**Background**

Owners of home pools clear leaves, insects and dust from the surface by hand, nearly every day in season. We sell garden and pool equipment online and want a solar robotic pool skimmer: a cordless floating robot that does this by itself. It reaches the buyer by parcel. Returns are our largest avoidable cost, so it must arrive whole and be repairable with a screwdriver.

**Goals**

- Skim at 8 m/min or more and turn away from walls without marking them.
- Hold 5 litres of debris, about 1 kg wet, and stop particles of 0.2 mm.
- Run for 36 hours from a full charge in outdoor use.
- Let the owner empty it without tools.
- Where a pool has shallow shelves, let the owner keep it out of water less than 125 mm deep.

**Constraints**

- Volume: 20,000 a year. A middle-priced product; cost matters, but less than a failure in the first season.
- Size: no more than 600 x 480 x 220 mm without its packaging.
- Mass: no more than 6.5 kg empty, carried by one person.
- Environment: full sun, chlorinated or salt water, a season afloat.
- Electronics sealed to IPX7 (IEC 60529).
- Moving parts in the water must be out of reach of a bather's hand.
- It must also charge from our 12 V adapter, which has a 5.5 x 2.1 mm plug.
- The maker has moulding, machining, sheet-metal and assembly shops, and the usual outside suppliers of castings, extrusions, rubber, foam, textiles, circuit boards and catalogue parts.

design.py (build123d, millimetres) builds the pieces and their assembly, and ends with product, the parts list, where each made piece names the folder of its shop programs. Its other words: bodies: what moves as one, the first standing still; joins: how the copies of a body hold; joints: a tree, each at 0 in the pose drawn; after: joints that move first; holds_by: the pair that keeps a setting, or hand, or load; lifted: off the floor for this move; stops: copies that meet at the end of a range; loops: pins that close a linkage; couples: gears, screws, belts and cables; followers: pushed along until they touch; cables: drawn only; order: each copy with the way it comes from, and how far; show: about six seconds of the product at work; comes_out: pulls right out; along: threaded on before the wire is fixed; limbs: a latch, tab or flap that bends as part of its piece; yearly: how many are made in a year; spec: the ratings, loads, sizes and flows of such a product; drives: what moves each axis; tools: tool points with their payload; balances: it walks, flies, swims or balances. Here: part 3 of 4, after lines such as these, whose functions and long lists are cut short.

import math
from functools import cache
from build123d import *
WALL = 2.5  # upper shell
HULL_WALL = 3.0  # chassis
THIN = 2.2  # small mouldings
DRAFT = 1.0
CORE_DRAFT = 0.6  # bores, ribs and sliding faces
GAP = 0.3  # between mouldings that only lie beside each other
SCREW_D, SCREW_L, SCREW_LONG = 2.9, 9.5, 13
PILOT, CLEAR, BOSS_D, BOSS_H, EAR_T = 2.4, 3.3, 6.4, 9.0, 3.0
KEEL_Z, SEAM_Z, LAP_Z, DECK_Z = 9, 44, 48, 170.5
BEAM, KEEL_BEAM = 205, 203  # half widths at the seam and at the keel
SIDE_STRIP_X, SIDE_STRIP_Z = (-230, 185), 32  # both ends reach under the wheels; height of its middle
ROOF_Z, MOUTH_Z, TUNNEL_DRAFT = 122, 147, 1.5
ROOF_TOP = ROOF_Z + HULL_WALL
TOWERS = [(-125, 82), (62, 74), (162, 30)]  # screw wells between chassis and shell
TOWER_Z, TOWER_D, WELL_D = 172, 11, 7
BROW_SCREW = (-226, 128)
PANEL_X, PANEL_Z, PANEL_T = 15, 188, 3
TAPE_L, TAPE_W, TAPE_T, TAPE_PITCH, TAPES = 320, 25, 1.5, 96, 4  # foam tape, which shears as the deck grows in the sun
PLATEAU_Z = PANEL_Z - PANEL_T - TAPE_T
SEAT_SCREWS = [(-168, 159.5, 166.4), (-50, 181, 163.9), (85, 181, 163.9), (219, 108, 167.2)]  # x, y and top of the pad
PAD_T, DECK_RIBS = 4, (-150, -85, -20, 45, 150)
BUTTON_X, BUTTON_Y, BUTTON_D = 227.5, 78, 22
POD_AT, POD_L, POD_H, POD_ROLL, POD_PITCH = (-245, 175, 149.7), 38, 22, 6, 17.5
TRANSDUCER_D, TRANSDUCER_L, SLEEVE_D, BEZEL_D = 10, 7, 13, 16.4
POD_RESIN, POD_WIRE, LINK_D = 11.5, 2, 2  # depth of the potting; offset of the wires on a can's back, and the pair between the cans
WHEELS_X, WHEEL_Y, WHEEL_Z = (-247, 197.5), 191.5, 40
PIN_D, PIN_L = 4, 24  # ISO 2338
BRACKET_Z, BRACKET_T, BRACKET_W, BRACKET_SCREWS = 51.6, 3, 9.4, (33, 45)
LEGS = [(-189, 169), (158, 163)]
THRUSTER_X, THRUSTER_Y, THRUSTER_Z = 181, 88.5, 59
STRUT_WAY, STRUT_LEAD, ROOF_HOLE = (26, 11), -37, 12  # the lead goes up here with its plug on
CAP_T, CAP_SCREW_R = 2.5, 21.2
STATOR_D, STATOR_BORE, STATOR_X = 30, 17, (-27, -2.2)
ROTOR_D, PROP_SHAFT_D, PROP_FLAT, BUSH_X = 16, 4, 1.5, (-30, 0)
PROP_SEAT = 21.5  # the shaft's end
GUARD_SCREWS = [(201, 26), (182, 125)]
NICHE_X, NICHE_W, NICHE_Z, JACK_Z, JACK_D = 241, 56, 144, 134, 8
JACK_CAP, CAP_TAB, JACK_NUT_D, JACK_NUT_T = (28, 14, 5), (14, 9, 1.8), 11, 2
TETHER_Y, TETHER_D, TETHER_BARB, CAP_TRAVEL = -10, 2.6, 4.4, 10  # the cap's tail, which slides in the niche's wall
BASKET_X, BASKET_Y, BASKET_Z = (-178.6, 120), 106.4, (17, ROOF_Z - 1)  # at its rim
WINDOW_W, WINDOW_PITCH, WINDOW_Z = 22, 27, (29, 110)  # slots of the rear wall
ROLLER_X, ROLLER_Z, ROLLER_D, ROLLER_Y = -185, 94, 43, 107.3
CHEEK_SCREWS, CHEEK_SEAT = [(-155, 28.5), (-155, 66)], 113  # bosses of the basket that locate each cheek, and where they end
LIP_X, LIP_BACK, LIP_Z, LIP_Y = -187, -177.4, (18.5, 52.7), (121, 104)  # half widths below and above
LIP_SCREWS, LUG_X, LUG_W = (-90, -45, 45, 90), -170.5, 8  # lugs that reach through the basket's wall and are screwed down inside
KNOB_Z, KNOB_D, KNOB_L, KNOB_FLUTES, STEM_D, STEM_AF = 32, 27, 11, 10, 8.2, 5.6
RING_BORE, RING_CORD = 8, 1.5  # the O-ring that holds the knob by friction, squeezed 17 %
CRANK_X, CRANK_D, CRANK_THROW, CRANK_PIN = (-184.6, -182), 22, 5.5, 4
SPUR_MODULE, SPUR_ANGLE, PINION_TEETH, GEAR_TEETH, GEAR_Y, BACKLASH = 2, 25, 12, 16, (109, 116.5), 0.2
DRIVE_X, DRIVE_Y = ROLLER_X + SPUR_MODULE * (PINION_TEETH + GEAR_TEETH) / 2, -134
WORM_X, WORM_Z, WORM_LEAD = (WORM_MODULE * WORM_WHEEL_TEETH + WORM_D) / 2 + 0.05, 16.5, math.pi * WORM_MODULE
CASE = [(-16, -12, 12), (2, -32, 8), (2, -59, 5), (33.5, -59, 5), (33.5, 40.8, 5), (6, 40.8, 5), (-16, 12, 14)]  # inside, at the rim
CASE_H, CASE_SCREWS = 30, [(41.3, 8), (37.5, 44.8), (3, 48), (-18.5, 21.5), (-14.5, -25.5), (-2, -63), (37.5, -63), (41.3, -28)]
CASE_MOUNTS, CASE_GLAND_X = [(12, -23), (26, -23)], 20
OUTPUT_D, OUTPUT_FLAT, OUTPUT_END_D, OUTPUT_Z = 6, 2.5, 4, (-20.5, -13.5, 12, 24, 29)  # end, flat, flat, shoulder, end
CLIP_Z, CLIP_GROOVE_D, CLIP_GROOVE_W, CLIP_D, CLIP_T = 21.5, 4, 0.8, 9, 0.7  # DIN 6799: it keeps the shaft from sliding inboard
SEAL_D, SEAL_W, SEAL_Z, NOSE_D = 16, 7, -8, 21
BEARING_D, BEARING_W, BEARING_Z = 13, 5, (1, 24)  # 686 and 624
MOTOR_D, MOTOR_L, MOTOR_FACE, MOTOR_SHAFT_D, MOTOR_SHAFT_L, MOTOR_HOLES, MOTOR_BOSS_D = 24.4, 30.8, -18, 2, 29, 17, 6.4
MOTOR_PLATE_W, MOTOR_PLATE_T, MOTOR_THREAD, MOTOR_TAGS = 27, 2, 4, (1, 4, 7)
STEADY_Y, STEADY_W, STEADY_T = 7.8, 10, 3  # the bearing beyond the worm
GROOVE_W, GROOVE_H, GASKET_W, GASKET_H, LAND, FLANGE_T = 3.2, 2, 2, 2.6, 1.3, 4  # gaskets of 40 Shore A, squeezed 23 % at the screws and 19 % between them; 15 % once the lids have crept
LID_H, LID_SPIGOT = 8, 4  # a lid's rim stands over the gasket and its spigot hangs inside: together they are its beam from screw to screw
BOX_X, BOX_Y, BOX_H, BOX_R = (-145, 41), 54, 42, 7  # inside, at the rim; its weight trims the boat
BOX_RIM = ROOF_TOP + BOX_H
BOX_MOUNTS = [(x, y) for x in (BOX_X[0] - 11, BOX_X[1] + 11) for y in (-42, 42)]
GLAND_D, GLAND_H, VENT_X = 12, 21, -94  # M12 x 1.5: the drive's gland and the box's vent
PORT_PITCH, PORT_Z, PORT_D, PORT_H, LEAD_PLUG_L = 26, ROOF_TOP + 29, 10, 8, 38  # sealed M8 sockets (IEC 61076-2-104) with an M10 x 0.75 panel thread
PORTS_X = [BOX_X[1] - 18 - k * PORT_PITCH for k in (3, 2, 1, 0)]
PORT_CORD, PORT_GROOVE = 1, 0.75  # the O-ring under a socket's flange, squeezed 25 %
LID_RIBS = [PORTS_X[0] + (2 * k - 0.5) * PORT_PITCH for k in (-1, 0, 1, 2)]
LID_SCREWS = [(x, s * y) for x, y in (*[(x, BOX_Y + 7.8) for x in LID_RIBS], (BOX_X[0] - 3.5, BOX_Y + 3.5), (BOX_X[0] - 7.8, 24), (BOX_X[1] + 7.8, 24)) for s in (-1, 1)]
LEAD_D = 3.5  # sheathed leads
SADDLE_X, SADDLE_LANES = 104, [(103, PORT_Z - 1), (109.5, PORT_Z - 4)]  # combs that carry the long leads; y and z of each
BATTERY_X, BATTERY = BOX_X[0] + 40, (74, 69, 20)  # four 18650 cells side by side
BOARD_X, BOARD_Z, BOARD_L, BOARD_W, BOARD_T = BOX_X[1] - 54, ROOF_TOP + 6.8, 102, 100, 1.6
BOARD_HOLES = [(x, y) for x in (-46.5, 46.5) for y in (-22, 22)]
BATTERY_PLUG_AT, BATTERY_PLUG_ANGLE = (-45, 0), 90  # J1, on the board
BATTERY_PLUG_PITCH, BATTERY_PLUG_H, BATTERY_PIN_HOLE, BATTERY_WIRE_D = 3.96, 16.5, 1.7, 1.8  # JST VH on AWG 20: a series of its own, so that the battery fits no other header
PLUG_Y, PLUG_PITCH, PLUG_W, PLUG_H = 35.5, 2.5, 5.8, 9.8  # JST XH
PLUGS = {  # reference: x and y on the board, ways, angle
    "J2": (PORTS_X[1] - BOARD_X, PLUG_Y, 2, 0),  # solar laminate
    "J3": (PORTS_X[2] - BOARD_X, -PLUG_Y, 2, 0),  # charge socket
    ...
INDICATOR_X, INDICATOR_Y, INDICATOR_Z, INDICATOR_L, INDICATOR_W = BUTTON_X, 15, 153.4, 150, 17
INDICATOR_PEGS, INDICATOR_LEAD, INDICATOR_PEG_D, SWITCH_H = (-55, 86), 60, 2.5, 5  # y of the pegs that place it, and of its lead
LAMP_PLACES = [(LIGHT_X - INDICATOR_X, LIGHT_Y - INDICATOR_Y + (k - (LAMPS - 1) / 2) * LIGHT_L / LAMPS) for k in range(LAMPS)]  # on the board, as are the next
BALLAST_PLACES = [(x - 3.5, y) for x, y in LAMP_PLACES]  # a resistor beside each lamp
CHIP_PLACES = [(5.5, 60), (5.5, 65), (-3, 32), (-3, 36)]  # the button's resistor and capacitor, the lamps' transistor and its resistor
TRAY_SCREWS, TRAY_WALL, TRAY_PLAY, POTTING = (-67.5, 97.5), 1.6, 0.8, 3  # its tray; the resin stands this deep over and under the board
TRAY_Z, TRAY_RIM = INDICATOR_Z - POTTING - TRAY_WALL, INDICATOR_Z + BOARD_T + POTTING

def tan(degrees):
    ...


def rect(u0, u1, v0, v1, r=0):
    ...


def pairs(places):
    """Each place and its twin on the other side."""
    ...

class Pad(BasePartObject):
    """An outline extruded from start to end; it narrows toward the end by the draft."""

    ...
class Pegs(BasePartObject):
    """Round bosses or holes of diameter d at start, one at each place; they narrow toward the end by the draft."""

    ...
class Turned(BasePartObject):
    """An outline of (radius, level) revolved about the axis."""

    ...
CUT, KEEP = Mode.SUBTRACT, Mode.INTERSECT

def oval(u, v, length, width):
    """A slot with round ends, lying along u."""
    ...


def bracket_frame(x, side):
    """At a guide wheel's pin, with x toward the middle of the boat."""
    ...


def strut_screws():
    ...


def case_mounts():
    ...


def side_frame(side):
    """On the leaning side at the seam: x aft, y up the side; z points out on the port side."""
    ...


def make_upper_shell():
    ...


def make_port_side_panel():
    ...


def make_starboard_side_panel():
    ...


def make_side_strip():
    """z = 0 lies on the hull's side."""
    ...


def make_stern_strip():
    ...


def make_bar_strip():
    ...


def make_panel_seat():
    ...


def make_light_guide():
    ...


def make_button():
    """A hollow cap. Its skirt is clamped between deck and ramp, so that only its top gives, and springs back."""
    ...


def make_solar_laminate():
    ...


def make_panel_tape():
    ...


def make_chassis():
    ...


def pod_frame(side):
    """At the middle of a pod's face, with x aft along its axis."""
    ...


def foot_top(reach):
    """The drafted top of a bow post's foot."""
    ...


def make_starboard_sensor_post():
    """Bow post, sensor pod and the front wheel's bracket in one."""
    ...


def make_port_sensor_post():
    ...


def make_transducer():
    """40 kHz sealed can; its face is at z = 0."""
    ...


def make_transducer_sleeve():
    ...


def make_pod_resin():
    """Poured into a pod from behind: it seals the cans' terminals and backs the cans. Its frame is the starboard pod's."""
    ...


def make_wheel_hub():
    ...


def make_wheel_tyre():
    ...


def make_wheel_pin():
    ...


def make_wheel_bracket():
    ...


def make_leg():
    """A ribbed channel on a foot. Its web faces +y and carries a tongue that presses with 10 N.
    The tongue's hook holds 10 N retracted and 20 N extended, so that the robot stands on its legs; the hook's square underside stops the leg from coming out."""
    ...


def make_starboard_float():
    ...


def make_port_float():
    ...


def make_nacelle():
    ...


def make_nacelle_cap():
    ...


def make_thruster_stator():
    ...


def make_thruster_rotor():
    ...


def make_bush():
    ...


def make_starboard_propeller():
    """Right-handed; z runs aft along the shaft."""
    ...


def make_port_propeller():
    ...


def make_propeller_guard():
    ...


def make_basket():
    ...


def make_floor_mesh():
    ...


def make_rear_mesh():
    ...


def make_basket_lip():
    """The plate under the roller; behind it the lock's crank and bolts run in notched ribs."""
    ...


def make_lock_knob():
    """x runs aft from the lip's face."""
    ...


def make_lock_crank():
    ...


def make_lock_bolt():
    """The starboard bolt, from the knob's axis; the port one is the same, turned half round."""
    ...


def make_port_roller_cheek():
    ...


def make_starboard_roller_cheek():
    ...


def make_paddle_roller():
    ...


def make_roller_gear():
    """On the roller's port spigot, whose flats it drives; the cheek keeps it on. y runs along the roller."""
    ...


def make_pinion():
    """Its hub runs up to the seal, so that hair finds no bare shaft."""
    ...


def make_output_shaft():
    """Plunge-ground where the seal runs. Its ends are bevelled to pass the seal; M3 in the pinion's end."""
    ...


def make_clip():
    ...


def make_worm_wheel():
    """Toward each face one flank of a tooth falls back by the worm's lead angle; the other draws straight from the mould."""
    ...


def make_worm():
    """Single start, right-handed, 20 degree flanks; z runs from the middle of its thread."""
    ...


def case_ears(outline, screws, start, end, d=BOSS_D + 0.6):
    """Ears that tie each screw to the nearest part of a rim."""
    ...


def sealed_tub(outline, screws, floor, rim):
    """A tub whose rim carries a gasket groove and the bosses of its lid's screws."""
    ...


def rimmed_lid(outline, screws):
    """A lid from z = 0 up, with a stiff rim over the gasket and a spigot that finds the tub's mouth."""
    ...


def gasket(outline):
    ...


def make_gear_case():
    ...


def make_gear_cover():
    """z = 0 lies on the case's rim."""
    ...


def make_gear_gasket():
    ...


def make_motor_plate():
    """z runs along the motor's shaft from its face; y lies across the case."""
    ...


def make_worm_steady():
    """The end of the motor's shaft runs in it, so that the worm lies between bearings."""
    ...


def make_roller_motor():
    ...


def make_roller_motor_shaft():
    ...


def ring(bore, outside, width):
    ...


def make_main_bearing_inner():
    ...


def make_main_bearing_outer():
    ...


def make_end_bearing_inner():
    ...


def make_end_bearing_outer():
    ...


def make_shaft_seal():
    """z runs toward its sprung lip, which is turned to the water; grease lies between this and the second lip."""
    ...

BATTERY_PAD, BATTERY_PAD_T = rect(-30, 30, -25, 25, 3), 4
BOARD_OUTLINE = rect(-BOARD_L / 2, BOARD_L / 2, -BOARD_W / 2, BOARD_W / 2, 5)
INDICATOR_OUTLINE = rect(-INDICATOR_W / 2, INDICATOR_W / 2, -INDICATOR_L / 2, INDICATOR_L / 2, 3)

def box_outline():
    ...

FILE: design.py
def make_electronics_box():
    floor = ROOF_TOP + THIN
    with BuildPart() as box:
        sealed_tub(box_outline(), LID_SCREWS, ROOF_TOP, BOX_RIM)
        case_ears(box_outline(), BOX_MOUNTS, BOX_RIM, BOX_RIM - FLANGE_T, 8)
        Pegs(CLEAR, BOX_RIM, BOX_RIM - FLANGE_T, at=BOX_MOUNTS, mode=CUT)
        with BuildPart(mode=CUT):
            Pad(box_outline(), BOX_RIM, BOX_RIM - GROOVE_H, inset=-LAND - GROOVE_W)
            Pad(box_outline(), BOX_RIM, BOX_RIM - GROOVE_H, inset=-LAND, mode=CUT)
        bosses = [(BOARD_X + x, y) for x, y in BOARD_HOLES]
        Pegs(BOSS_D - 1, BOARD_Z, floor - 0.5, -CORE_DRAFT, bosses)
        Pegs(1.8, BOARD_Z, floor - 1, at=bosses, mode=CUT)
        long, wide = BATTERY[0] / 2 + 0.3, BATTERY[1] / 2 + 0.3
        for way in (-1, 1):  # ribs round the battery
            Pad(rect(BATTERY_X - 25, BATTERY_X + 25, way * wide, way * (wide + 1.6)), floor - 0.2, floor + 9, DRAFT)
        Pad(rect(BATTERY_X + long, BATTERY_X + long + 1.6, -25, 25), floor - 0.2, floor + 9, DRAFT)
        for y in (-20, 20):
            Pad(rect(BOX_X[0], BATTERY_X - long, y - 0.8, y + 0.8), floor - 0.2, floor + 9, DRAFT)
        Pegs(PORT_D + 0.2, -BOX_Y - 4, BOX_Y + 4, at=[(x, PORT_Z) for x in PORTS_X], axis="Y", mode=CUT)
        Pegs(GLAND_D + 0.3, BOX_Y - 2, BOX_Y + 4, at=[(VENT_X, PORT_Z)], axis="Y", mode=CUT)
    return box.part


def make_box_lid():
    """z = 0 lies on the box's rim. Its ribs press the foam pad on the battery."""
    with BuildPart() as lid:
        rimmed_lid(box_outline(), LID_SCREWS)
        for x in LID_RIBS:  # cross ribs keep the rim from rolling
            Pad(rect(x - 0.8, x + 0.8, 1.2 - BOX_Y, BOX_Y - 1.2), 0.2, -LID_SPIGOT, DRAFT)
        for y in (-14, 14):  # splash drains aft through the rim
            Pad(rect(BOX_X[1], BOX_X[1] + 6, y - 1.2, y + 1.2), WALL, LID_H + 1, -DRAFT, mode=CUT)
        for y in (-18, 0, 18):
            Pad(rect(BATTERY_X - 28, BATTERY_X + 28, y - 0.9, y + 0.9), 0.2, THIN + BATTERY[2] + 0.7 * BATTERY_PAD_T - BOX_H, CORE_DRAFT)
    return lid.part


def make_box_gasket():
    with BuildPart() as seal:
        add(gasket(box_outline()))
    return seal.part


def make_battery():
    with BuildPart() as pack:
        Pad(rect(-BATTERY[0] / 2, BATTERY[0] / 2, 0, BATTERY[2], 9), -BATTERY[1] / 2, BATTERY[1] / 2, axis="Y")
    return pack.part


def make_battery_pad():
    with BuildPart() as pad:
        Pad(BATTERY_PAD, 0, BATTERY_PAD_T)
    return pad.part


def make_main_board():
    with BuildPart() as board:
        Pad(BOARD_OUTLINE, 0, BOARD_T)
        Pegs(2.4, 0, BOARD_T, at=BOARD_HOLES, mode=CUT)
        with Locations(Location(BATTERY_PLUG_AT, BATTERY_PLUG_ANGLE)):
            Pegs(BATTERY_PIN_HOLE, 0, BOARD_T, at=[(pin * BATTERY_PLUG_PITCH, 0) for pin in (-1, 0, 1)], mode=CUT)
    return board.part


def tray_places(ys):
    return [(0, y - INDICATOR_Y) for y in ys]


def make_indicator_board():
    with BuildPart() as board:
        Pad(INDICATOR_OUTLINE, 0, BOARD_T)
        Pegs(INDICATOR_PEG_D, 0, BOARD_T, at=tray_places(INDICATOR_PEGS), mode=CUT)
    return board.part


def tray_room(mode=Mode.ADD):
    Pad(INDICATOR_OUTLINE, TRAY_Z + TRAY_WALL, TRAY_RIM, -DRAFT, inset=-TRAY_PLAY, mode=mode)


def make_indicator_tray():
    """The indicator board lies on its posts and is potted in it; the lead comes up through the floor."""
    ends = [y - INDICATOR_Y for y in TRAY_SCREWS]
    with BuildPart() as tray:
        Pad(INDICATOR_OUTLINE, TRAY_Z, TRAY_RIM, DRAFT, inset=-TRAY_PLAY - TRAY_WALL - 0.1)
        Pad(rect(-5, 5, ends[0] - 4.5, ends[1] + 4.5, 4), TRAY_Z, TRAY_Z + EAR_T, DRAFT)
        tray_room(CUT)
        Pegs(4, INDICATOR_Z, TRAY_Z + 1, -DRAFT, tray_places([*INDICATOR_PEGS, INDICATOR_Y, BUTTON_Y]))
        Pegs(INDICATOR_PEG_D - 0.1, INDICATOR_Z, INDICATOR_Z + BOARD_T + 0.6, 3, tray_places(INDICATOR_PEGS))
        Pegs(CLEAR, TRAY_Z, TRAY_Z + EAR_T, at=tray_places(TRAY_SCREWS), mode=CUT)
        Pegs(LEAD_D, TRAY_Z, INDICATOR_Z, at=tray_places([INDICATOR_LEAD]), mode=CUT)
    return tray.part


def make_indicator_resin():
    """It fills the tray to the brim and leaves only the switch's plunger and sealed top free. The lamps and chips in it are cut out as blocks"""
    with BuildPart() as resin:
        tray_room()
        with BuildPart(mode=CUT):
            add(make_indicator_tray())
            Pad(INDICATOR_OUTLINE, INDICATOR_Z, INDICATOR_Z + BOARD_T)
            Pegs(LEAD_D, TRAY_Z, INDICATOR_Z, at=tray_places([INDICATOR_LEAD]))
            for places, half_width in ((LAMP_PLACES + BALLAST_PLACES, 0.9), (CHIP_PLACES, 1.7)):
                with Locations(places):
                    Pad(rect(-half_width, half_width, -1.7, 1.7), INDICATOR_Z, INDICATOR_Z + BOARD_T + 1.4)
            with Locations((0, BUTTON_Y - INDICATOR_Y, INDICATOR_Z + BOARD_T)):
                add(make_switch())
    return resin.part


def make_switch():
    with BuildPart() as switch:
        Pad(rect(-3, 3, -3, 3), 0, 3.5)
        Pegs(3.5, 3.5, SWITCH_H)
    return switch.part


def plug(ways):
    """A JST XH header with its keyed plug in it."""
    half = (ways - 1) * PLUG_PITCH / 2 + 2.45
    with BuildPart() as header:
        Pad(rect(-half, half, -2.4, PLUG_W - 2.4), 0, 7)
        Pad(rect(0.4 - half, half - 0.4, -1.7, 2.4), 7, PLUG_H)
        for x in (1.6 - half, half - 1.6):
            Pad(rect(x - 0.4, x + 0.4, -2.4, -1.7), 7, PLUG_H - 1)
    return header.part


def make_two_way_plug():
    return plug(2)


def make_three_way_plug():
    return plug(3)


def make_four_way_plug():
    return plug(4)


def make_battery_plug():
    """A JST VH header of three ways with its latched plug on it."""
    half = BATTERY_PLUG_PITCH + 1.95
    with BuildPart() as header:
        Pad(rect(-half, half, -2, 4.8), 0, BATTERY_PLUG_H)
        Pad(rect(1.2 - half, half - 1.2, -3.7, -2), 0, 9.4)  # the header's lock wall
        Pad(rect(-2.5, 2.5, -5.7, -2), 6, BATTERY_PLUG_H - 1.5)  # the plug's latch
    return header.part


def hexagon(across_flats, start, end):
    Pad([tuple(Vector(across_flats / math.sqrt(3), 0).rotate(Axis.Z, 60 * k))[:2] for k in range(6)], start, end)


def make_gland():
    """With its seal and dome nut, closed on a 3.5 mm lead; z = 0 lies on the wall."""
    with BuildPart() as gland:
        Turned([(0, -7.5), (GLAND_D / 2, -7.5), (GLAND_D / 2, 0), (7.5, 0), (7.5, 1), (6.2, 1), (6.2, 13), (7.2, 13), (7.2, GLAND_H, 4), (0, GLAND_H)])
        hexagon(15, 1, 5)
        hexagon(15, 6, 13)
        Turned([(0, -7.5), (3.9, -7.5), (3.9, 5), (1.8, 7), (1.8, GLAND_H), (0, GLAND_H)], mode=CUT)
    return gland.part


def make_gland_nut():
    with BuildPart() as nut:
        hexagon(17, 0, 5)
        Pegs(GLAND_D, 0, 5, mode=CUT)
    return nut.part


def make_vent():
    """Its membrane passes air and holds water back; z = 0 lies on the wall."""
    with BuildPart() as vent:
        Turned([(3, 1), (3, -7.5), (GLAND_D / 2, -7.5), (GLAND_D / 2, 0), (7.8, 0), (7.8, 6.5, 1.5), (0, 6.5), (0, 1)])
        hexagon(16, 1, 4)
        Pegs(6, -7.5, 1, mode=CUT)
    return vent.part


def make_lead_socket():
    """Fitted from inside, with a groove for its O-ring and potted tails; z = 0 lies on the wall's inner face."""
    r = PORT_D / 2
    with BuildPart() as socket:
        Turned([(0, -7), (r, -7), (r, -2), (7, -2), (7, 0), (r + 1.35, 0), (r + 1.35, -PORT_GROOVE), (r, -PORT_GROOVE), (r, PORT_H - 0.4), (r - 0.4, PORT_H), (4, PORT_H), (4, 1), (2.7, 1), (2.7, PORT_H - 0.5), (0, PORT_H - 0.5)])
    return socket.part


def make_lead_socket_ring():
    with BuildPart() as seal:
        Torus((PORT_D + PORT_CORD) / 2, PORT_CORD / 2)
    return seal.part


def make_lead_socket_nut():
    with BuildPart() as nut:
        hexagon(12, 0, 2.5)
        Pegs(PORT_D, 0, 2.5, mode=CUT)
    return nut.part


def make_lead_plug():
    """Moulded on its lead, as it sits in the socket; its pins and key aren't drawn"""
    with BuildPart() as body:
        Turned([(0, PORT_H), (2.8, PORT_H), (2.8, 1.5), (4, 1.5), (4, PORT_H), (5, PORT_H), (5, 18), (4.2, 18), (4.2, 19), (4.8, 19), (4.8, 29), (2.6, LEAD_PLUG_L), (0, LEAD_PLUG_L)])
        Pegs(LEAD_D, PORT_H, LEAD_PLUG_L, mode=CUT)
    return body.part


def make_charge_socket():
    """Fitted from inside, with its lead moulded on; z = 0 lies on the niche's wall."""
    r = JACK_D / 2
    with BuildPart() as jack:
        Turned([(0, -18), (3, -18), (4.5, -14), (4.5, -HULL_WALL - 2), (6, -HULL_WALL - 2), (6, -HULL_WALL), (r, -HULL_WALL), (r, JACK_NUT_T), (2.8, JACK_NUT_T), (2.8, -7), (1, -7), (1, -0.5), (0, -0.5)])
    return jack.part


def make_socket_nut():
    with BuildPart() as nut:
        Pegs(JACK_NUT_D, 0, JACK_NUT_T)
        Pegs(JACK_D, 0, JACK_NUT_T, mode=CUT)
        for way in (-1, 1):
            Pad(rect(way * 4.8, way * 6, -0.6, 0.6), 0.8, JACK_NUT_T, mode=CUT)
    return nut.part


def make_socket_cap():
    """z runs aft from the niche's wall. It grips the socket's nut and plugs its bore, is peeled off by its tab, and then hangs by its barbed tail."""
    (long, wide, high), tail, barb = JACK_CAP, TETHER_D / 2, -HULL_WALL - CAP_TRAVEL
    with BuildPart() as cap:
        Pad(oval(0, 0, long, wide), 0.2, high, 3)
        fillet(cap.faces().sort_by(Axis.Z)[-1].edges(), 1)
        Pad(oval(long / 2, 0, *CAP_TAB[:2]), high - CAP_TAB[2], high, 3)
        Pegs(JACK_NUT_D - 0.2, 0, JACK_NUT_T, mode=CUT)
        Pegs(5.8, JACK_NUT_T, -2.5)
        Pegs(2.4, 1.5, -2.5, mode=CUT)
        Pegs(4.5, 0, 2.4, 3, [(9.5, 0)], mode=CUT)
        with Locations((TETHER_Y, 0)):
            Turned([(0, 1), (tail, 1), (tail, barb), (TETHER_BARB / 2, barb), (TETHER_BARB / 2, barb - 0.5), (0.8, barb - 4), (0, barb - 4)])
    return cap.part


def make_friction_ring():
    with BuildPart() as seal:
        Torus((RING_BORE + RING_CORD) / 2, RING_CORD / 2)
    return seal.part


def pan_screw(d, length, head_d, head_h, pointed=False):
    tip = [(0.3, -length), (d / 2, 0.8 * d - length)] if pointed else [(0.38 * d, -length), (d / 2, 0.12 * d - length)]
    with BuildPart() as screw:
        Turned([(0, -length), *tip, (d / 2, 0), (head_d / 2, 0), (head_d / 2, head_h, head_h * 0.55), (0, head_h)])
        for u, v in ((0.27, 0.06), (0.06, 0.27)):
            Pad(rect(-u * head_d, u * head_d, -v * head_d, v * head_d), head_h, head_h * 0.35, mode=CUT)
    return screw.part


def make_screw():
    return pan_screw(SCREW_D, SCREW_L, 5.5, 2.4, True)


def make_long_screw():
    return pan_screw(SCREW_D, SCREW_LONG, 5.5, 2.4, True)


def make_board_screw():
    return pan_screw(2.2, 6.5, 4.2, 1.8, True)


def make_motor_screw():
    return pan_screw(3, 5, 5.6, 2.4)


def make_pinion_screw():
    return pan_screw(3, 8, 5.6, 2.4)


def make_propeller_screw():
    return pan_screw(2, 8, 4, 1.6)


def make_washer():
    return ring(3.2, 7, 0.5)


# Places

def aim(at, way, x=None):
    """A place whose z axis points the given way."""
    return Location(Plane(Vector(at), x_dir=x, z_dir=way))


UP, DOWN, AFT, FORE = (0, 0, 1), (0, 0, -1), (1, 0, 0), (-1, 0, 0)
SIDES = (-1, 1)
DRIVE = aim((DRIVE_X, DRIVE_Y, ROLLER_Z), (0, -1, 0), AFT)
MOTOR = DRIVE * aim((WORM_X, MOTOR_FACE, WORM_Z), (0, 1, 0), AFT)
THRUSTERS = [Pos(THRUSTER_X, side * THRUSTER_Y, THRUSTER_Z) for side in SIDES]
ROLLER = Pos(ROLLER_X, 0, ROLLER_Z)
WHEELS = pairs([(x, WHEEL_Y) for x in WHEELS_X])
SIDE_LEAN = (BEAM - 0.7 - KEEL_BEAM) / (SEAM_Z - KEEL_Z)  # the hull's sides widen so much toward the seam
SIDE_STRIPS = [aim((0, side * (KEEL_BEAM + (SIDE_STRIP_Z - KEEL_Z) * SIDE_LEAN), SIDE_STRIP_Z), (0, side, -SIDE_LEAN), AFT) for side in SIDES]

LEG_PLACES = [Pos(x, y) * Rot(0, 0, 180 * (y < 0)) for x, y in pairs(LEGS)]
TRANSDUCERS = [pod_frame(side) * aim((0, u * POD_PITCH / 2, 0), AFT) for side in SIDES for u in (-side, side)]
BOX_WALL = BOX_Y - (BOX_RIM - PORT_Z) * tan(DRAFT)
PORTS = [aim((x, side * BOX_WALL, PORT_Z), (0, side, -tan(DRAFT)), AFT) for side in SIDES for x in PORTS_X]
VENT = aim((VENT_X, BOX_WALL + THIN, PORT_Z), (0, 1, -tan(DRAFT)), AFT)
GLAND = DRIVE * aim((CASE_GLAND_X, CASE[4][1] + THIN - (CASE_H - 14) * tan(DRAFT), 14), (0, 1, -tan(DRAFT)), AFT)
RESINS = [pod_frame(-1) * Rot(180, 0, 0), pod_frame(1)]
INDICATOR = Pos(INDICATOR_X, INDICATOR_Y)
BOARD = Pos(BOARD_X, 0, BOARD_Z)
JACK = aim((NICHE_X, 0, JACK_Z), (1, 0, -1 / 60), (0, 1, 0))
PLUG_PLACES = {ref: BOARD * Pos(x, y, BOARD_T) * Rot(0, 0, angle) for ref, (x, y, ways, angle) in PLUGS.items()}
BATTERY_PLUG_PLACE = BOARD * Pos(*BATTERY_PLUG_AT, BOARD_T) * Rot(0, 0, BATTERY_PLUG_ANGLE)
SCREWS = {  # every ST2.9, by what it holds
    "seat": [aim((x, y, z - PAD_T), DOWN) for x, y, z in pairs(SEAT_SCREWS)],
    "shell": [aim((x, y, TOWER_Z - HULL_WALL), DOWN) for x, y in pairs(TOWERS)] + [aim((x, y, MOUTH_Z), DOWN) for x, y in pairs([BROW_SCREW])],
    "brackets": [bracket_frame(x, side) * Pos(reach, 0, foot_top(reach) if x < 0 else BRACKET_Z + BRACKET_T) for x in WHEELS_X for side in SIDES for reach in BRACKET_SCREWS],
    "struts": [aim((x, y, ROOF_Z - EAR_T), DOWN) for x, y in strut_screws()],
    "caps": [place * aim((CAP_T, 0, z), AFT) for place in THRUSTERS for z in (-CAP_SCREW_R, CAP_SCREW_R)],
    "guard": [aim((x, y, ROOF_Z - EAR_T), DOWN) for x, y in pairs(GUARD_SCREWS)],
    "cover": [DRIVE * Pos(x, y, CASE_H + FLANGE_T) for x, y in CASE_SCREWS],
    "drive": [aim((x, y, ROOF_TOP + BOSS_H + THIN), UP) for x, y in case_mounts()],
    "lid": [Pos(x, y, BOX_RIM + FLANGE_T) for x, y in LID_SCREWS],
    "box": [Pos(x, y, BOX_RIM) for x, y in BOX_MOUNTS],
    "lip": [Pos(LUG_X, y, KNOB_Z + THIN / 2) for y in LIP_SCREWS],
    "cheeks": [aim((x, side * (CHEEK_SEAT + THIN), z), (0, side, 0)) for side in SIDES for x, z in CHEEK_SCREWS],
    "knob": [aim((CRANK_X[1] + 0.5, 0, KNOB_Z), AFT)],
    "indicator": [aim((INDICATOR_X, y, TRAY_Z), DOWN) for y in TRAY_SCREWS],
}
LONG = ("seat", "cover", "lid", "box")  # these pass 4 mm of plastic

if __name__ == "__main__":
    screw, long_screw, board_screw, motor_screw, propeller_screw = make_screw(), make_long_screw(), make_board_screw(), make_motor_screw(), make_propeller_screw()
    transducer, sleeve, hub, tyre, pin, bracket, leg = make_transducer(), make_transducer_sleeve(), make_wheel_hub(), make_wheel_tyre(), make_wheel_pin(), make_wheel_bracket(), make_leg()
    nacelle, cap, stator, rotor, bush = make_nacelle(), make_nacelle_cap(), make_thruster_stator(), make_thruster_rotor(), make_bush()
    gland_nut, bolt, plugs = make_gland_nut(), make_lock_bolt(), {2: make_two_way_plug(), 3: make_three_way_plug(), 4: make_four_way_plug()}
    washer, tape, resin, side_strip = make_washer(), make_panel_tape(), make_pod_resin(), make_side_strip()
    socket, socket_ring, socket_nut, lead_plug = make_lead_socket(), make_lead_socket_ring(), make_lead_socket_nut(), make_lead_plug()
    rear_wall = BASKET_X[1] - THIN - (BASKET_Z[1] - sum(WINDOW_Z) / 2) * tan(DRAFT)
    assembly = Compound(children=[
        Location() * make_chassis(),  # Chassis-1
        Location() * make_upper_shell(),  # Upper shell-1
        side_frame(-1) * make_port_side_panel(),  # Port side panel-1
        side_frame(1) * make_starboard_side_panel(),  # Starboard side panel-1
        *[place * side_strip for place in SIDE_STRIPS],  # Side strip
        Location() * make_stern_strip(),  # Stern strip-1
        Location() * make_bar_strip(),  # Bar strip-1
        Location() * make_panel_seat(),  # Panel seat-1
        Location() * make_solar_laminate(),  # Solar laminate-1
        *[Pos(PANEL_X, (k - (TAPES - 1) / 2) * TAPE_PITCH, PLATEAU_Z) * tape for k in range(TAPES)],  # Panel tape
        Location() * make_light_guide(),  # Light guide-1
        Location() * make_button(),  # Button-1
        Location() * make_port_sensor_post(),  # Port sensor post-1
        Location() * make_starboard_sensor_post(),  # Starboard sensor post-1
        *[place * transducer for place in TRANSDUCERS],  # Transducer
        *[place * sleeve for place in TRANSDUCERS],  # Transducer sleeve
        *[place * resin for place in RESINS],  # Pod resin
        *[Pos(x, y, WHEEL_Z) * hub for x, y in WHEELS],  # Wheel hub
        *[Pos(x, y, WHEEL_Z) * tyre for x, y in WHEELS],  # Wheel tyre
        *[Pos(x, y, BRACKET_Z + BRACKET_T - PIN_L) * pin for x, y in WHEELS],  # Wheel pin
        *[bracket_frame(WHEELS_X[1], side) * Pos(0, 0, BRACKET_Z) * bracket for side in SIDES],  # Wheel bracket
        *[place * leg for place in LEG_PLACES],  # Leg
        Location() * make_port_float(),  # Port float-1
        Location() * make_starboard_float(),  # Starboard float-1
        *[place * nacelle for place in THRUSTERS],  # Nacelle
        *[place * cap for place in THRUSTERS],  # Nacelle cap
        *[place * stator for place in THRUSTERS],  # Thruster stator
        *[place * rotor for place in THRUSTERS],  # Thruster rotor
        *[place * aim((x, 0, 0), way) * bush for place in THRUSTERS for x, way in zip(BUSH_X, (AFT, FORE))],  # Bush
        THRUSTERS[0] * aim((0, 0, 0), AFT, UP) * make_port_propeller(),  # Port propeller-1
        THRUSTERS[1] * aim((0, 0, 0), AFT, UP) * make_starboard_propeller(),  # Starboard propeller-1
        *[place * aim((PROP_SEAT + 2, 0, 0), AFT) * propeller_screw for place in THRUSTERS],  # Propeller screw
        Location() * make_propeller_guard(),  # Propeller guard-1
        Location() * make_basket(),  # Basket-1
        Pos(sum(BASKET_X) / 2, 0, BASKET_Z[0] + THIN) * make_floor_mesh(),  # Floor mesh-1
        aim((rear_wall, 0, sum(WINDOW_Z) / 2), (-1, 0, tan(DRAFT)), (tan(DRAFT), 0, 1)) * make_rear_mesh(),  # Rear mesh-1
        Location() * make_basket_lip(),  # Basket lip-1
        Pos(LIP_X, 0, KNOB_Z) * make_lock_knob(),  # Lock knob-1
        aim((LIP_X - 1.3, 0, KNOB_Z), AFT) * make_friction_ring(),  # Friction ring-1
        Pos(0, 0, KNOB_Z) * make_lock_crank(),  # Lock crank-1
        *[Pos(0, 0, KNOB_Z) * Rot(turn, 0, 0) * bolt for turn in (180, 0)],  # Lock bolt
        Location() * make_port_roller_cheek(),  # Port roller cheek-1
        Location() * make_starboard_roller_cheek(),  # Starboard roller cheek-1
        ROLLER * make_paddle_roller(),  # Paddle roller-1
        ROLLER * make_roller_gear(),  # Roller gear-1
        DRIVE * make_gear_case(),  # Gear case-1
        DRIVE * Pos(0, 0, CASE_H) * make_gear_cover(),  # Gear cover-1
        DRIVE * Pos(0, 0, CASE_H - GROOVE_H) * make_gear_gasket(),  # Gear gasket-1
        DRIVE * aim((0, 0, SEAL_Z + GAP + SEAL_W), DOWN, AFT) * make_shaft_seal(),  # Shaft seal-1
        DRIVE * Pos(0, 0, BEARING_Z[0]) * make_main_bearing_inner(),  # Main bearing inner-1
        DRIVE * Pos(0, 0, BEARING_Z[0]) * make_main_bearing_outer(),  # Main bearing outer-1
        DRIVE * Pos(0, 0, BEARING_Z[1]) * make_end_bearing_inner(),  # End bearing inner-1
        DRIVE * Pos(0, 0, BEARING_Z[1]) * make_end_bearing_outer(),  # End bearing outer-1
        DRIVE * make_output_shaft(),  # Output shaft-1
        DRIVE * make_worm_wheel(),  # Worm wheel-1
        DRIVE * Pos(0, 0, CLIP_Z + 0.05) * make_clip(),  # Clip-1
        DRIVE * make_pinion(),  # Pinion-1
        *[place * washer for place in (DRIVE * aim((0, 0, OUTPUT_Z[0] - 2), DOWN), aim((CRANK_X[1], 0, KNOB_Z), AFT))],  # Washer
        DRIVE * aim((0, 0, OUTPUT_Z[0] - 2.5), DOWN) * make_pinion_screw(),  # Pinion screw-1
        MOTOR * make_motor_plate(),  # Motor plate-1
        MOTOR * make_roller_motor(),  # Roller motor-1
        MOTOR * make_roller_motor_shaft(),  # Roller motor shaft-1
        MOTOR * Pos(0, 0, -MOTOR_FACE) * Rot(0, 0, 180) * make_worm(),  # Worm-1
        MOTOR * Pos(0, 0, STEADY_Y - MOTOR_FACE) * make_worm_steady(),  # Worm steady-1
        *[MOTOR * Pos(0, y, MOTOR_PLATE_T) * motor_screw for y in (-MOTOR_HOLES / 2, MOTOR_HOLES / 2)],  # Motor screw
        Location() * make_electronics_box(),  # Electronics box-1
        Pos(0, 0, BOX_RIM) * make_box_lid(),  # Box lid-1
        Pos(0, 0, BOX_RIM - GROOVE_H) * make_box_gasket(),  # Box gasket-1
        Pos(BATTERY_X, 0, ROOF_TOP + THIN) * make_battery(),  # Battery-1
        Pos(BATTERY_X, 0, ROOF_TOP + THIN + BATTERY[2]) * make_battery_pad(),  # Battery pad-1
        BOARD * make_main_board(),  # Main board-1
        *[PLUG_PLACES[ref] * plugs[2] for ref in PLUGS if PLUGS[ref][2] == 2],  # Two way plug
        *[PLUG_PLACES[ref] * plugs[3] for ref in PLUGS if PLUGS[ref][2] == 3],  # Three way plug
        *[PLUG_PLACES[ref] * plugs[4] for ref in PLUGS if PLUGS[ref][2] == 4],  # Four way plug
        BATTERY_PLUG_PLACE * make_battery_plug(),  # Battery plug-1
        *[BOARD * Pos(x, y, BOARD_T) * board_screw for x, y in BOARD_HOLES],  # Board screw
        GLAND * make_gland(),  # Gland-1
        VENT * make_vent(),  # Vent-1
        *[place * aim((0, 0, -THIN), DOWN, AFT) * gland_nut for place in (GLAND, VENT)],  # Gland nut
        *[place * socket for place in PORTS],  # Lead socket
        *[place * Pos(0, 0, -PORT_GROOVE / 2) * socket_ring for place in PORTS],  # Lead socket ring
        *[place * Pos(0, 0, THIN) * socket_nut for place in PORTS],  # Lead socket nut
        *[place * lead_plug for place in PORTS],  # Lead plug
        INDICATOR * make_indicator_tray(),  # Indicator tray-1
        INDICATOR * make_indicator_resin(),  # Indicator resin-1
        INDICATOR * Pos(0, 0, INDICATOR_Z) * make_indicator_board(),  # Indicator board-1
        Pos(BUTTON_X, BUTTON_Y, INDICATOR_Z + BOARD_T) * make_switch(),  # Switch-1
        JACK * make_charge_socket(),  # Charge socket-1
        JACK * make_socket_nut(),  # Socket nut-1
        JACK * make_socket_cap(),  # Socket cap-1
        *[place * screw for use in SCREWS if use not in LONG for place in SCREWS[use]],  # Screw
        *[place * long_screw for use in SCREWS if use in LONG for place in SCREWS[use]],  # Long screw
    ])

BLUE, BLACK, GREY = "#44586a plastic", "#1e1e20 plastic", "#3a3a3c plastic"


def made(material, finish, *names):
    return {name: {"folder": name.lower().replace(" ", "_"), "material": material, "finish": finish} for name in names}


def tapped(d, pitch, start, end, male=False):
    return {"male": male, "d": d, "pitch": pitch, "from": start, "to": end}


THRUSTER_MOTOR = "brushless wet-rotor thruster motor 30 x 25, potted, 7.4 V 5 W, 1500 rpm, 15 mN m, shaft 4"
ROLLER_MOTOR = "brushless inner-rotor motor 2430 on ball bearings, 7.4 V 4 W, 3600 rpm, 5 mN m, with a knurled shaft 2 x 29"
RESIN = {"bought": "clear polyurethane potting resin", "material": "polyurethane resin", "finish": "clear"}
PIECES = {
    **made("ASA", BLUE, "Upper shell", "Port side panel", "Starboard side panel", "Panel seat"),
    **made("ASA", BLACK, "Chassis", "Port sensor post", "Starboard sensor post", "Wheel bracket", "Nacelle", "Nacelle cap", "Paddle roller", "Indicator tray"),
    **made("ASA", GREY, "Basket lip"),
    **made("acetal (POM)", GREY, "Port roller cheek", "Starboard roller cheek"),
    **made("ABS", BLACK, "Gear case", "Gear cover", "Motor plate"),
    **made("PC-ABS V0", "light grey plastic", "Electronics box", "Box lid"),
    **made("PP", BLACK, "Basket"),
    **made("PP-GF30", BLACK, "Propeller guard", "Port propeller", "Starboard propeller"),
    **made("acetal (POM)", "#232c36 plastic", "Wheel hub", "Lock knob"),
    **made("acetal (POM)", BLACK, "Leg", "Lock crank", "Lock bolt", "Roller gear", "Worm wheel", "Worm steady"),
    **made("PBT-GF30", BLACK, "Pinion"),  # it runs in the pool, and must not swell
    **made("TPU", GREY, "Wheel tyre", "Side strip", "Stern strip", "Bar strip"),
    **made("PC", "white plastic", "Light guide"),
    **made("silicone", "#9acb22 plastic", "Button"),
    **made("silicone", "black rubber", "Transducer sleeve", "Socket cap", "Gear gasket", "Box gasket"),
    **made("foam", "white", "Port float", "Starboard float", "Battery pad"),  # closed-cell: moulded PP beads, and EVA sheet for the pad
    **made("fabric", "#2a2a2c", "Floor mesh", "Rear mesh"),  # a polyester weave of 150 micron, drawn as a plain sheet
    **made("brass C360", "brass", "Worm"),
    **made("stainless steel 316", "stainless steel", "Output shaft"),
    **made("FR4", "green", "Main board", "Indicator board"),
    "Solar laminate": {"bought": "ETFE solar laminate 12 V 20 W, 399 x 340 x 3, with potted junction box", "material": "glass-epoxy", "finish": "#303032 plastic", "grams": 620},  # 1.6 of backing board, 1.4 of cells and films
    "Panel tape": {"bought": f"double-sided acrylic foam tape {TAPE_W} x {TAPE_T}, {TAPE_L} long", "material": "acrylic foam", "finish": "grey rubber", "grams": 8.6},
    "Pod resin": {**RESIN, "grams": 3.2},
    "Indicator resin": {**RESIN, "grams": 19},
    "Transducer": {"bought": "sealed ultrasonic transducer 40 kHz, 10 x 7", "material": "aluminium", "finish": "#3a3a3c paint", "grams": 2},
    "Wheel pin": {"bought": f"ISO2338 {PIN_D}x{PIN_L}", "finish": "stainless steel"},
    "Thruster stator": {"bought": THRUSTER_MOTOR, "material": "epoxy", "finish": "black plastic", "grams": 62},
    "Thruster rotor": {"bought": THRUSTER_MOTOR, "material": "stainless steel 316", "finish": "stainless steel", "grams": 36, "threads": [tapped(2, 0.4, [PROP_SEAT, 0, 0], [PROP_SEAT - 8, 0, 0])]},
    "Bush": {"bought": "flanged plain bush 4 x 5.5 x 4, flange 9.5, plastic, underwater grade", "material": "PPS with solid lubricant", "finish": "dark grey plastic", "grams": 0.12},  # it takes up under 0.1 % of water
    "Roller motor": {"bought": ROLLER_MOTOR, "material": "steel", "finish": "zinc steel", "grams": 48, "threads": [tapped(3, 0.5, [0, y, 0], [0, y, -MOTOR_THREAD]) for y in (-MOTOR_HOLES / 2, MOTOR_HOLES / 2)]},
    "Roller motor shaft": {"bought": ROLLER_MOTOR, "material": "steel", "finish": "steel", "grams": 1.3},
    "Shaft seal": {"bought": "rotary shaft seal 6 x 16 x 7, type AS, FKM", "material": "rubber FKM", "finish": "black rubber", "grams": 2.7},  # with a stainless spring
    **{f"Main bearing {race}": {"bought": "BEARING 686", "finish": "stainless steel"} for race in ("inner", "outer")},
    **{f"End bearing {race}": {"bought": "BEARING 624", "finish": "stainless steel"} for race in ("inner", "outer")},
    "Friction ring": {"bought": f"ORING {RING_BORE}x{RING_CORD}"},  # EPDM
    "Clip": {"bought": f"DIN6799 {CLIP_GROOVE_D}", "finish": "stainless steel"},
    "Battery": {"bought": "lithium-ion battery pack 7.4 V 5200 mAh, 2S2P 18650, with protection board and thermistor", "material": "PVC", "finish": "blue plastic", "grams": 200},
    **{f"{word} way plug": {"bought": f"JST XH header and plug, {ways} ways, 3 A", "material": "PA6", "finish": "white plastic", "grams": 0.25 * ways} for word, ways in (("Two", 2), ("Three", 3), ("Four", 4))},
    "Battery plug": {"bought": "JST VH header and latched plug, 3 ways, 10 A", "material": "PA6", "finish": "white plastic", "grams": 2},
    "Switch": {"bought": "sealed tactile switch 6 x 6 x 5, IP67, 1.6 N", "material": "PA6", "finish": "black plastic", "grams": 0.3},
    "Gland": {"bought": "cable gland M12 x 1.5, cable 3 to 6.5 mm, nylon, IP68", "material": "PA6", "finish": "black plastic", "grams": 3.9, "threads": [tapped(GLAND_D, 1.5, [0, 0, 0], [0, 0, -7.5], True)]},
    "Gland nut": {"bought": "locknut M12 x 1.5, nylon", "material": "PA6", "finish": "black plastic", "grams": 1, "threads": [tapped(GLAND_D, 1.5, [0, 0, 0], [0, 0, 5])]},
    "Vent": {"bought": "pressure vent M12 x 1.5 with ePTFE membrane and sealing ring, IP68", "material": "PA6", "finish": "black plastic", "grams": 2, "threads": [tapped(GLAND_D, 1.5, [0, 0, 0], [0, 0, -7.5], True)]},
    "Lead socket": {"bought": "circular connector M8 A, 4 pins, panel, rear mount, 30 V, 3 A, sealed IP68, with wire tails", "material": "brass, nickel plated", "finish": "nickel", "grams": 5.8,
                    "threads": [tapped(PORT_D, 0.75, [0, 0, 0], [0, 0, PORT_H], True), tapped(8, 1, [0, 0, 1], [0, 0, PORT_H])]},
    "Lead socket ring": {"bought": f"ORING {PORT_D}x{PORT_CORD}"},  # FKM
    "Lead socket nut": {"bought": "panel nut M10 x 0.75, 12 across flats", "material": "brass, nickel plated", "finish": "nickel", "grams": 1, "threads": [tapped(PORT_D, 0.75, [0, 0, 0], [0, 0, 2.5])]},
    "Lead plug": {"bought": "moulded cable plug M8 A, 4 pins, straight, 30 V, 3 A, sealed IP68", "material": "TPU", "finish": "black plastic", "grams": 5, "threads": [tapped(8, 1, [0, 0, PORT_H], [0, 0, 1.5], True)]},
    "Charge socket": {"bought": "sealed DC socket 5.5 x 2.1, rear mount, M8 x 0.75, IP67, with moulded lead", "material": "PVC", "finish": "black plastic", "grams": 4, "threads": [tapped(JACK_D, 0.75, [0, 0, -HULL_WALL], [0, 0, JACK_NUT_T], True)]},
    "Socket nut": {"bought": "slotted ring nut M8 x 0.75, 11 across", "material": "brass", "finish": "nickel", "grams": 0.7, "threads": [tapped(JACK_D, 0.75, [0, 0, 0], [0, 0, JACK_NUT_T])]},
    **{name: {"bought": size, "material": "stainless steel 316", "finish": "stainless steel"} for name, size in {
        "Screw": f"TAPPING {SCREW_D}x{SCREW_L}", "Long screw": f"TAPPING {SCREW_D}x{SCREW_LONG}", "Board screw": "TAPPING 2.2x6.5",
        "Motor screw": "ISO7045 M3x5", "Pinion screw": "ISO7045 M3x8", "Propeller screw": "ISO7045 M2x8", "Washer": "ISO7089 M3"}.items()},
}


def some(name, *numbers):
    return [f"{name}-{n}" for n in numbers]


def screws(*groups):
    """The names of the tapping screws that hold the given groups."""
    held = lambda long: [use for use in SCREWS if (use in LONG) == long for place in SCREWS[use]]
    return [f"{name}-{n}" for name, long in (("Screw", False), ("Long screw", True)) for n, use in enumerate(held(long), 1) if use in groups]


def half(names, n):
    """The port (1) or starboard (2) half of a list."""
    return names[(n - 1) * len(names) // 2:n * len(names) // 2]


def put(names, way=None, travel=None, **words):
    return {"put": [names] if isinstance(names, str) else names, **({"from": list(way), "travel": travel} if way else {}), **words}


def group(name, *steps):
    return {"group": name, "steps": list(steps)}


def xyz(place):
    return [round(v, 3) for v in (place.position if isinstance(place, Location) else place)]


def outward(place, length=1):
    return xyz(place.z_axis.direction * length)


def on(frame, spot, way):
    """A point of a cable and its heading there, both given in a frame."""
    start = (frame * Pos(*spot)).position
    return start, (frame * Pos(Vector(spot) + Vector(way))).position - start


def cable(d, *points, finish="black rubber"):
    return {"d": d, "finish": finish, "through": [["hull", xyz(Vector(spot)), xyz(Vector(way).normalized())] for spot, way in points]}


def port_of(ref):
    """The socket in the box's wall that is wired to a plug on the main board."""
    x, y = PLUGS[ref][:2]
    return PORTS[(y > 0) * len(PORTS_X) + PORTS_X.index(x + BOARD_X)]


def tail(ref):
    return cable(2.5, on(PLUG_PLACES[ref], (0, 0, PLUG_H), UP), on(port_of(ref), (0, 0, -7), UP))


def from_box(ref):
    """A lead's way from the socket's contacts out through its plug."""
    return [on(port_of(ref), (0, 0, z), UP) for z in (PORT_H - 0.5, LEAD_PLUG_L)]


def lane(side, n, x=SADDLE_X):
    """A point on the run of a lead through a comb."""
    return (x, side * SADDLE_LANES[n][0], SADDLE_LANES[n][1]), AFT


def thruster_cable(side, ref):
    x, y, rise = THRUSTER_X + STRUT_LEAD, side * THRUSTER_Y, (STATOR_D + STATOR_BORE) / 4
    run = [lane(side, 0, reach) for reach in (PORTS_X[3] + 12, SADDLE_X, SADDLE_X + 8)]
    return cable(LEAD_D, *from_box(ref), *run, ((x - 12, y + side * 5, PORT_Z - 3), (1, -side * 0.5, -0.3)), ((x, y, ROOF_TOP + 10), DOWN), ((x, y, THRUSTER_Z + rise + 10.5), DOWN), ((THRUSTER_X + STATOR_X[0], y, THRUSTER_Z + rise), AFT))


def pod_cables(side, ref):
    """A screened four-core lead to the inner transducer, and a pair from there on to the outer one."""
    pod, inner, start = pod_frame(side), -side * POD_PITCH / 2, PLUGS[ref][0] + BOARD_X
    lead, link = inner - side * POD_WIRE, inner + side * POD_WIRE
    run = [((start - 14, side * 105, PORT_Z - 5), (-1, 0, -0.2)), ((start - 36, side * 107, PORT_Z - 7), FORE), ((-125, side * 118, 151), (-1, side * 0.3, 0)), ((-165, side * 130, 154), (-1, side * 0.35, 0))]
    return [cable(LEAD_D, *from_box(ref), *run, on(pod, (32, lead, 2), (-1, 0, -0.1)), *[on(pod, (x, lead, 0), FORE) for x in (POD_RESIN + 1, TRANSDUCER_L)]),
            cable(LINK_D, *[on(pod, (x, link, 0), AFT) for x in (TRANSDUCER_L, POD_RESIN + 1)], on(pod, (POD_RESIN + 8, (link - inner) / 2, 0), (0, side, 0)), *[on(pod, (x, -inner, 0), FORE) for x in (POD_RESIN + 1, TRANSDUCER_L)])]


def motor_wire(tag, finish):
    """From the gear case's gland down its aft wall to a tag of the motor."""
    wall, end, level = CASE[3][0] - 2.3, MOTOR_FACE - MOTOR_L - 3, WORM_Z - tag
    return cable(1.2, on(GLAND, (0, (tag - MOTOR_TAGS[1]) * 0.4, -7.5), DOWN), *[on(DRIVE, (wall, y, level), (0, -1, 0)) for y in (8, end + 5)], on(DRIVE, (WORM_X + 6, end, level), FORE), finish=finish)


PORT, STARBOARD = (0, -1, 0), (0, 1, 0)
HANDS = {1: "port", 2: "starboard"}
CORNERS = {1: "port front", 2: "starboard front", 3: "port rear", 4: "starboard rear"}
PLUG_NAMES = some("Two way plug", 1, 2) + some("Three way plug", 1, 2, 3) + some("Four way plug", 1, 2, 3) + ["Battery plug-1"]
TAPE_NAMES = some("Panel tape", *range(1, TAPES + 1))
SPUR_RATIO = GEAR_TEETH / PINION_TEETH


def thruster_steps(n):
    hand = HANDS[n]
    return [group(f"{hand} cap", put(f"Nacelle cap-{n}"), put(f"Bush-{2 * n}", FORE, 10)),
            group(f"{hand} thruster", put(f"Nacelle-{n}"), put(f"Bush-{2 * n - 1}", AFT, 45), put([f"Thruster stator-{n}", f"Thruster rotor-{n}"], AFT, 45), put(f"@{hand} cap", AFT, 30),
                  put(half(screws("caps"), n), AFT, 15), put(f"{hand.capitalize()} propeller-1", AFT, 25), put(f"Propeller screw-{n}", AFT, 15))]


def pod_steps(n):
    hand, axis = HANDS[n], on(pod_frame(SIDES[n - 1]), (0, 0, 0), AFT)[1]
    return [*[group(f"sensor {k}", put(f"Transducer sleeve-{k}"), put(f"Transducer-{k}", xyz(-axis), 12)) for k in (2 * n - 1, 2 * n)],
            group(f"{hand} post", put(f"{hand.capitalize()} sensor post-1"), *[put(f"@sensor {k}", xyz(axis), 60) for k in (2 * n - 1, 2 * n)], put(f"Pod resin-{n}", in_place="poured"))]


ORDER = [
    *thruster_steps(1), *thruster_steps(2), *pod_steps(1), *pod_steps(2),
    *[group(f"{corner} wheel", put(f"Wheel hub-{n}"), put(f"Wheel tyre-{n}", in_place="poured")) for n, corner in CORNERS.items()],  # the tyre is injected round the hub
    group("motor", put(["Roller motor-1", "Roller motor shaft-1"]), put("Motor plate-1", UP, 30), put(some("Motor screw", 1, 2), UP, 30), put("Worm-1", UP, 25), put("Worm steady-1", UP, 10)),
    group("output", put("Output shaft-1"), put("Worm wheel-1", PORT, 30), put("Clip-1", FORE, 12), put(["End bearing inner-1", "End bearing outer-1"], PORT, 10)),
    group("drive", put("Gear case-1"), put("Shaft seal-1", STARBOARD, 30), put(["Main bearing inner-1", "Main bearing outer-1"], PORT, 35),
          put("Gland-1", outward(GLAND), 15), put("Gland nut-1", path=[outward(GLAND, -8), [0, -35, 0]]),
          put("@output", PORT, 55), put("@motor", PORT, 35), put("Gear gasket-1", PORT, 10), put("Gear cover-1", PORT, 15), put(screws("cover"), PORT, 20)),  # worm and steady get waterproof PTFE grease first
    group("board", put("Main board-1"), put(PLUG_NAMES, UP, 10)),
    *[group(f"socket {n}", put(f"Lead socket-{n}"), put(f"Lead socket ring-{n}", outward(place), 10)) for n, place in enumerate(PORTS, 1)],
    group("box", put("Electronics box-1"), put("@board", UP, 45), put(some("Board screw", 1, 2, 3, 4), UP, 45),
          *[step for n, place in enumerate(PORTS, 1) for step in (put(f"@socket {n}", path=[outward(place, -9), [0, 0, 25]]), put(f"Lead socket nut-{n}", outward(place), 15))],
          put("Vent-1", outward(VENT), 20), put("Gland nut-2", path=[outward(VENT, -8), [0, 0, 30]]),
          put("Battery-1", UP, 45), put("Battery pad-1", UP, 25), put("Box gasket-1", UP, 10), put("Box lid-1", UP, 25), put(screws("lid"), UP, 20)),
    group("seat", put("Panel seat-1"), put("Light guide-1", DOWN, 30), put("Button-1", DOWN, 30), put("Solar laminate-1", DOWN, 35)),  # the seat, face down, centres the laminate
    group("lamps", put("Indicator board-1"), put("Switch-1", UP, 10)),
    group("indicator", put("Indicator tray-1"), put("@lamps", UP, 10), put("Indicator resin-1", in_place="poured")),
    group("top", put("Upper shell-1"), put("Bar strip-1", FORE, 20), put("Port side panel-1", path=[[0, 12, 0], [0, 0, -110]]), put("Starboard side panel-1", path=[[0, -12, 0], [0, 0, -110]]),
          put(TAPE_NAMES, UP, 10), put("@seat", UP, 40), put(screws("seat"), DOWN, 130), put("@indicator", DOWN, 120), put(screws("indicator"), DOWN, 120)),
    group("lip", put("Basket lip-1"), put("Friction ring-1", FORE, 10), put("Lock knob-1", FORE, 15), put("Lock crank-1", AFT, 12), put("Washer-2", AFT, 10), put(screws("knob"), AFT, 15),
          put(some("Lock bolt", 1, 2), AFT, 10)),
    group("roller", put("Paddle roller-1"), put("Roller gear-1", PORT, 20)),
    group("basket", put("Basket-1"), put("Floor mesh-1", UP, 110), put("Rear mesh-1", path=[[-10, 0, 0], [0, 0, 105]]), put("@lip", FORE, 25), put(screws("lip"), UP, 100),
          put("Starboard roller cheek-1", STARBOARD, 40), put(half(screws("cheeks"), 2), STARBOARD, 25), put("@roller", PORT, 240),
          put("Port roller cheek-1", PORT, 40), put(half(screws("cheeks"), 1), PORT, 25)),
    put("Chassis-1"),
    put("Side strip-1", PORT, 20), put("Side strip-2", STARBOARD, 20), put("Stern strip-1", AFT, 20),
    *[put(f"@{corner} wheel", FORE if n < 3 else AFT, 80) for n, corner in CORNERS.items()],
    put(some("Wheel pin", 1, 2, 3, 4), UP, 140),
    put("@port post", UP, 130), put("@starboard post", UP, 130),
    *[put(f"Wheel bracket-{n}", path=[[0, 0, 4], [-15, 0, 0], [0, 0, 120]]) for n in HANDS],
    put(screws("brackets"), UP, 130),
    put("Charge socket-1", path=[outward(JACK, -10), [0, 0, 45]]), put("Socket nut-1", outward(JACK), 15), put("Socket cap-1", outward(JACK), 30),
    put("@port thruster", DOWN, 125), put("@starboard thruster", DOWN, 125), put(screws("struts"), DOWN, 125),
    put("Propeller guard-1", AFT, 80), put(screws("guard"), path=[[0, 0, -12], [-40, 0, 0], [0, 0, -115]]),
    put("@drive", path=[[0, -22, 0], [0, 0, 155]]), put(screws("drive"), UP, 50),
    *[put(name, path=[[0, 20, 0], [0, 0, -110]]) for name in ("Pinion-1", "Washer-1", "Pinion screw-1")],
    put(["Port float-1", "Starboard float-1"], UP, 170),
    put("@box", UP, 60), put(screws("box"), UP, 20),
    *[put(f"Lead plug-{n}", outward(place), 12) for n, place in enumerate(PORTS, 1)],  # the box stays shut; the top's two leads reach while it stands beside the hull
    put("@top", UP, 140), put(screws("shell"), DOWN, 180),
    put(some("Leg", 1, 2, 3, 4), DOWN, 105),
    put("@basket", FORE, 420),
]

product = {
    "name": "Solar pool skimmer",
    "yearly": 20000,
    "pieces": PIECES,
    "bodies": {
        "hull": ["Chassis-1"],
        **{f"{hand} propeller": [f"Thruster rotor-{n}", f"{hand.capitalize()} propeller-1", f"Propeller screw-{n}"] for n, hand in HANDS.items()},
        **{f"{corner} wheel": [f"Wheel hub-{n}", f"Wheel tyre-{n}"] for n, corner in CORNERS.items()},
        **{f"{corner} leg": [f"Leg-{n}"] for n, corner in CORNERS.items()},
        "basket": ["Basket-1", "Floor mesh-1", "Rear mesh-1", "Basket lip-1", "Friction ring-1", "Port roller cheek-1", "Starboard roller cheek-1", *screws("lip", "cheeks")],
        "knob": ["Lock knob-1", "Lock crank-1", "Washer-2", *screws("knob")],
        **{f"{hand} bolt": [f"Lock bolt-{n}"] for n, hand in HANDS.items()},
        "socket cap": ["Socket cap-1"],
        "roller": ["Paddle roller-1", "Roller gear-1"],
        "output": ["Output shaft-1", "Worm wheel-1", "Clip-1", "Pinion-1", "Washer-1", "Pinion screw-1", "Main bearing inner-1", "End bearing inner-1"],
        "worm": ["Roller motor shaft-1", "Worm-1"],
    },
    "joins": [
        *[[f"{hand.capitalize()} side panel-1", "Upper shell-1", "weld"] for hand in HANDS.values()],
        *[[name, other, "glue"] for name in TAPE_NAMES for other in ("Upper shell-1", "Solar laminate-1")],
        *[[f"Pod resin-{n}", f"{hand.capitalize()} sensor post-1", "glue"] for n, hand in HANDS.items()],
        ["Indicator resin-1", "Indicator tray-1", "glue"], ["Indicator board-1", "Indicator resin-1", "glue"],
        ["Light guide-1", "Panel seat-1", "glue"], ["Button-1", "Panel seat-1", "press"],
        *[[f"Side strip-{n}", "Chassis-1", "glue"] for n in HANDS], ["Stern strip-1", "Chassis-1", "glue"], ["Bar strip-1", "Upper shell-1", "glue"],
        *[[f"Transducer-{n}", f"Transducer sleeve-{n}", "press"] for n in CORNERS],
        *[[f"Transducer sleeve-{n}", f"{HANDS[(n + 1) // 2].capitalize()} sensor post-1", "press"] for n in CORNERS],
        *[[f"Wheel tyre-{n}", f"Wheel hub-{n}", "overmould"] for n in CORNERS],
        *[[f"Wheel pin-{n}", "Chassis-1", "press"] for n in CORNERS],
        *[join for n in HANDS for join in ([f"Thruster stator-{n}", f"Nacelle-{n}", "glue"], [f"Bush-{2 * n - 1}", f"Nacelle-{n}", "press"], [f"Bush-{2 * n}", f"Nacelle cap-{n}", "press"])],
        *[[f"Propeller screw-{n}", f"Thruster rotor-{n}", "glue"] for n in HANDS], ["Pinion screw-1", "Output shaft-1", "glue"],  # thread locker
        *[[f"Motor screw-{n}", "Roller motor-1", "glue"] for n in (1, 2)],  # thread locker
        ["Floor mesh-1", "Basket-1", "weld"], ["Rear mesh-1", "Basket-1", "weld"],  # a hot plate melts the basket's ribs through the weave
        ["Roller gear-1", "Paddle roller-1", "press"], ["Worm-1", "Roller motor shaft-1", "press"],
        ["Shaft seal-1", "Gear case-1", "press"], ["Main bearing outer-1", "Gear case-1", "press"], ["End bearing outer-1", "Gear cover-1", "press"],  # each on a shoulder; the bearings are shut in too
        ["Battery pad-1", "Battery-1", "glue"],
        *[[name, "Main board-1", "solder"] for name in PLUG_NAMES], ["Switch-1", "Indicator board-1", "solder"],
    ],
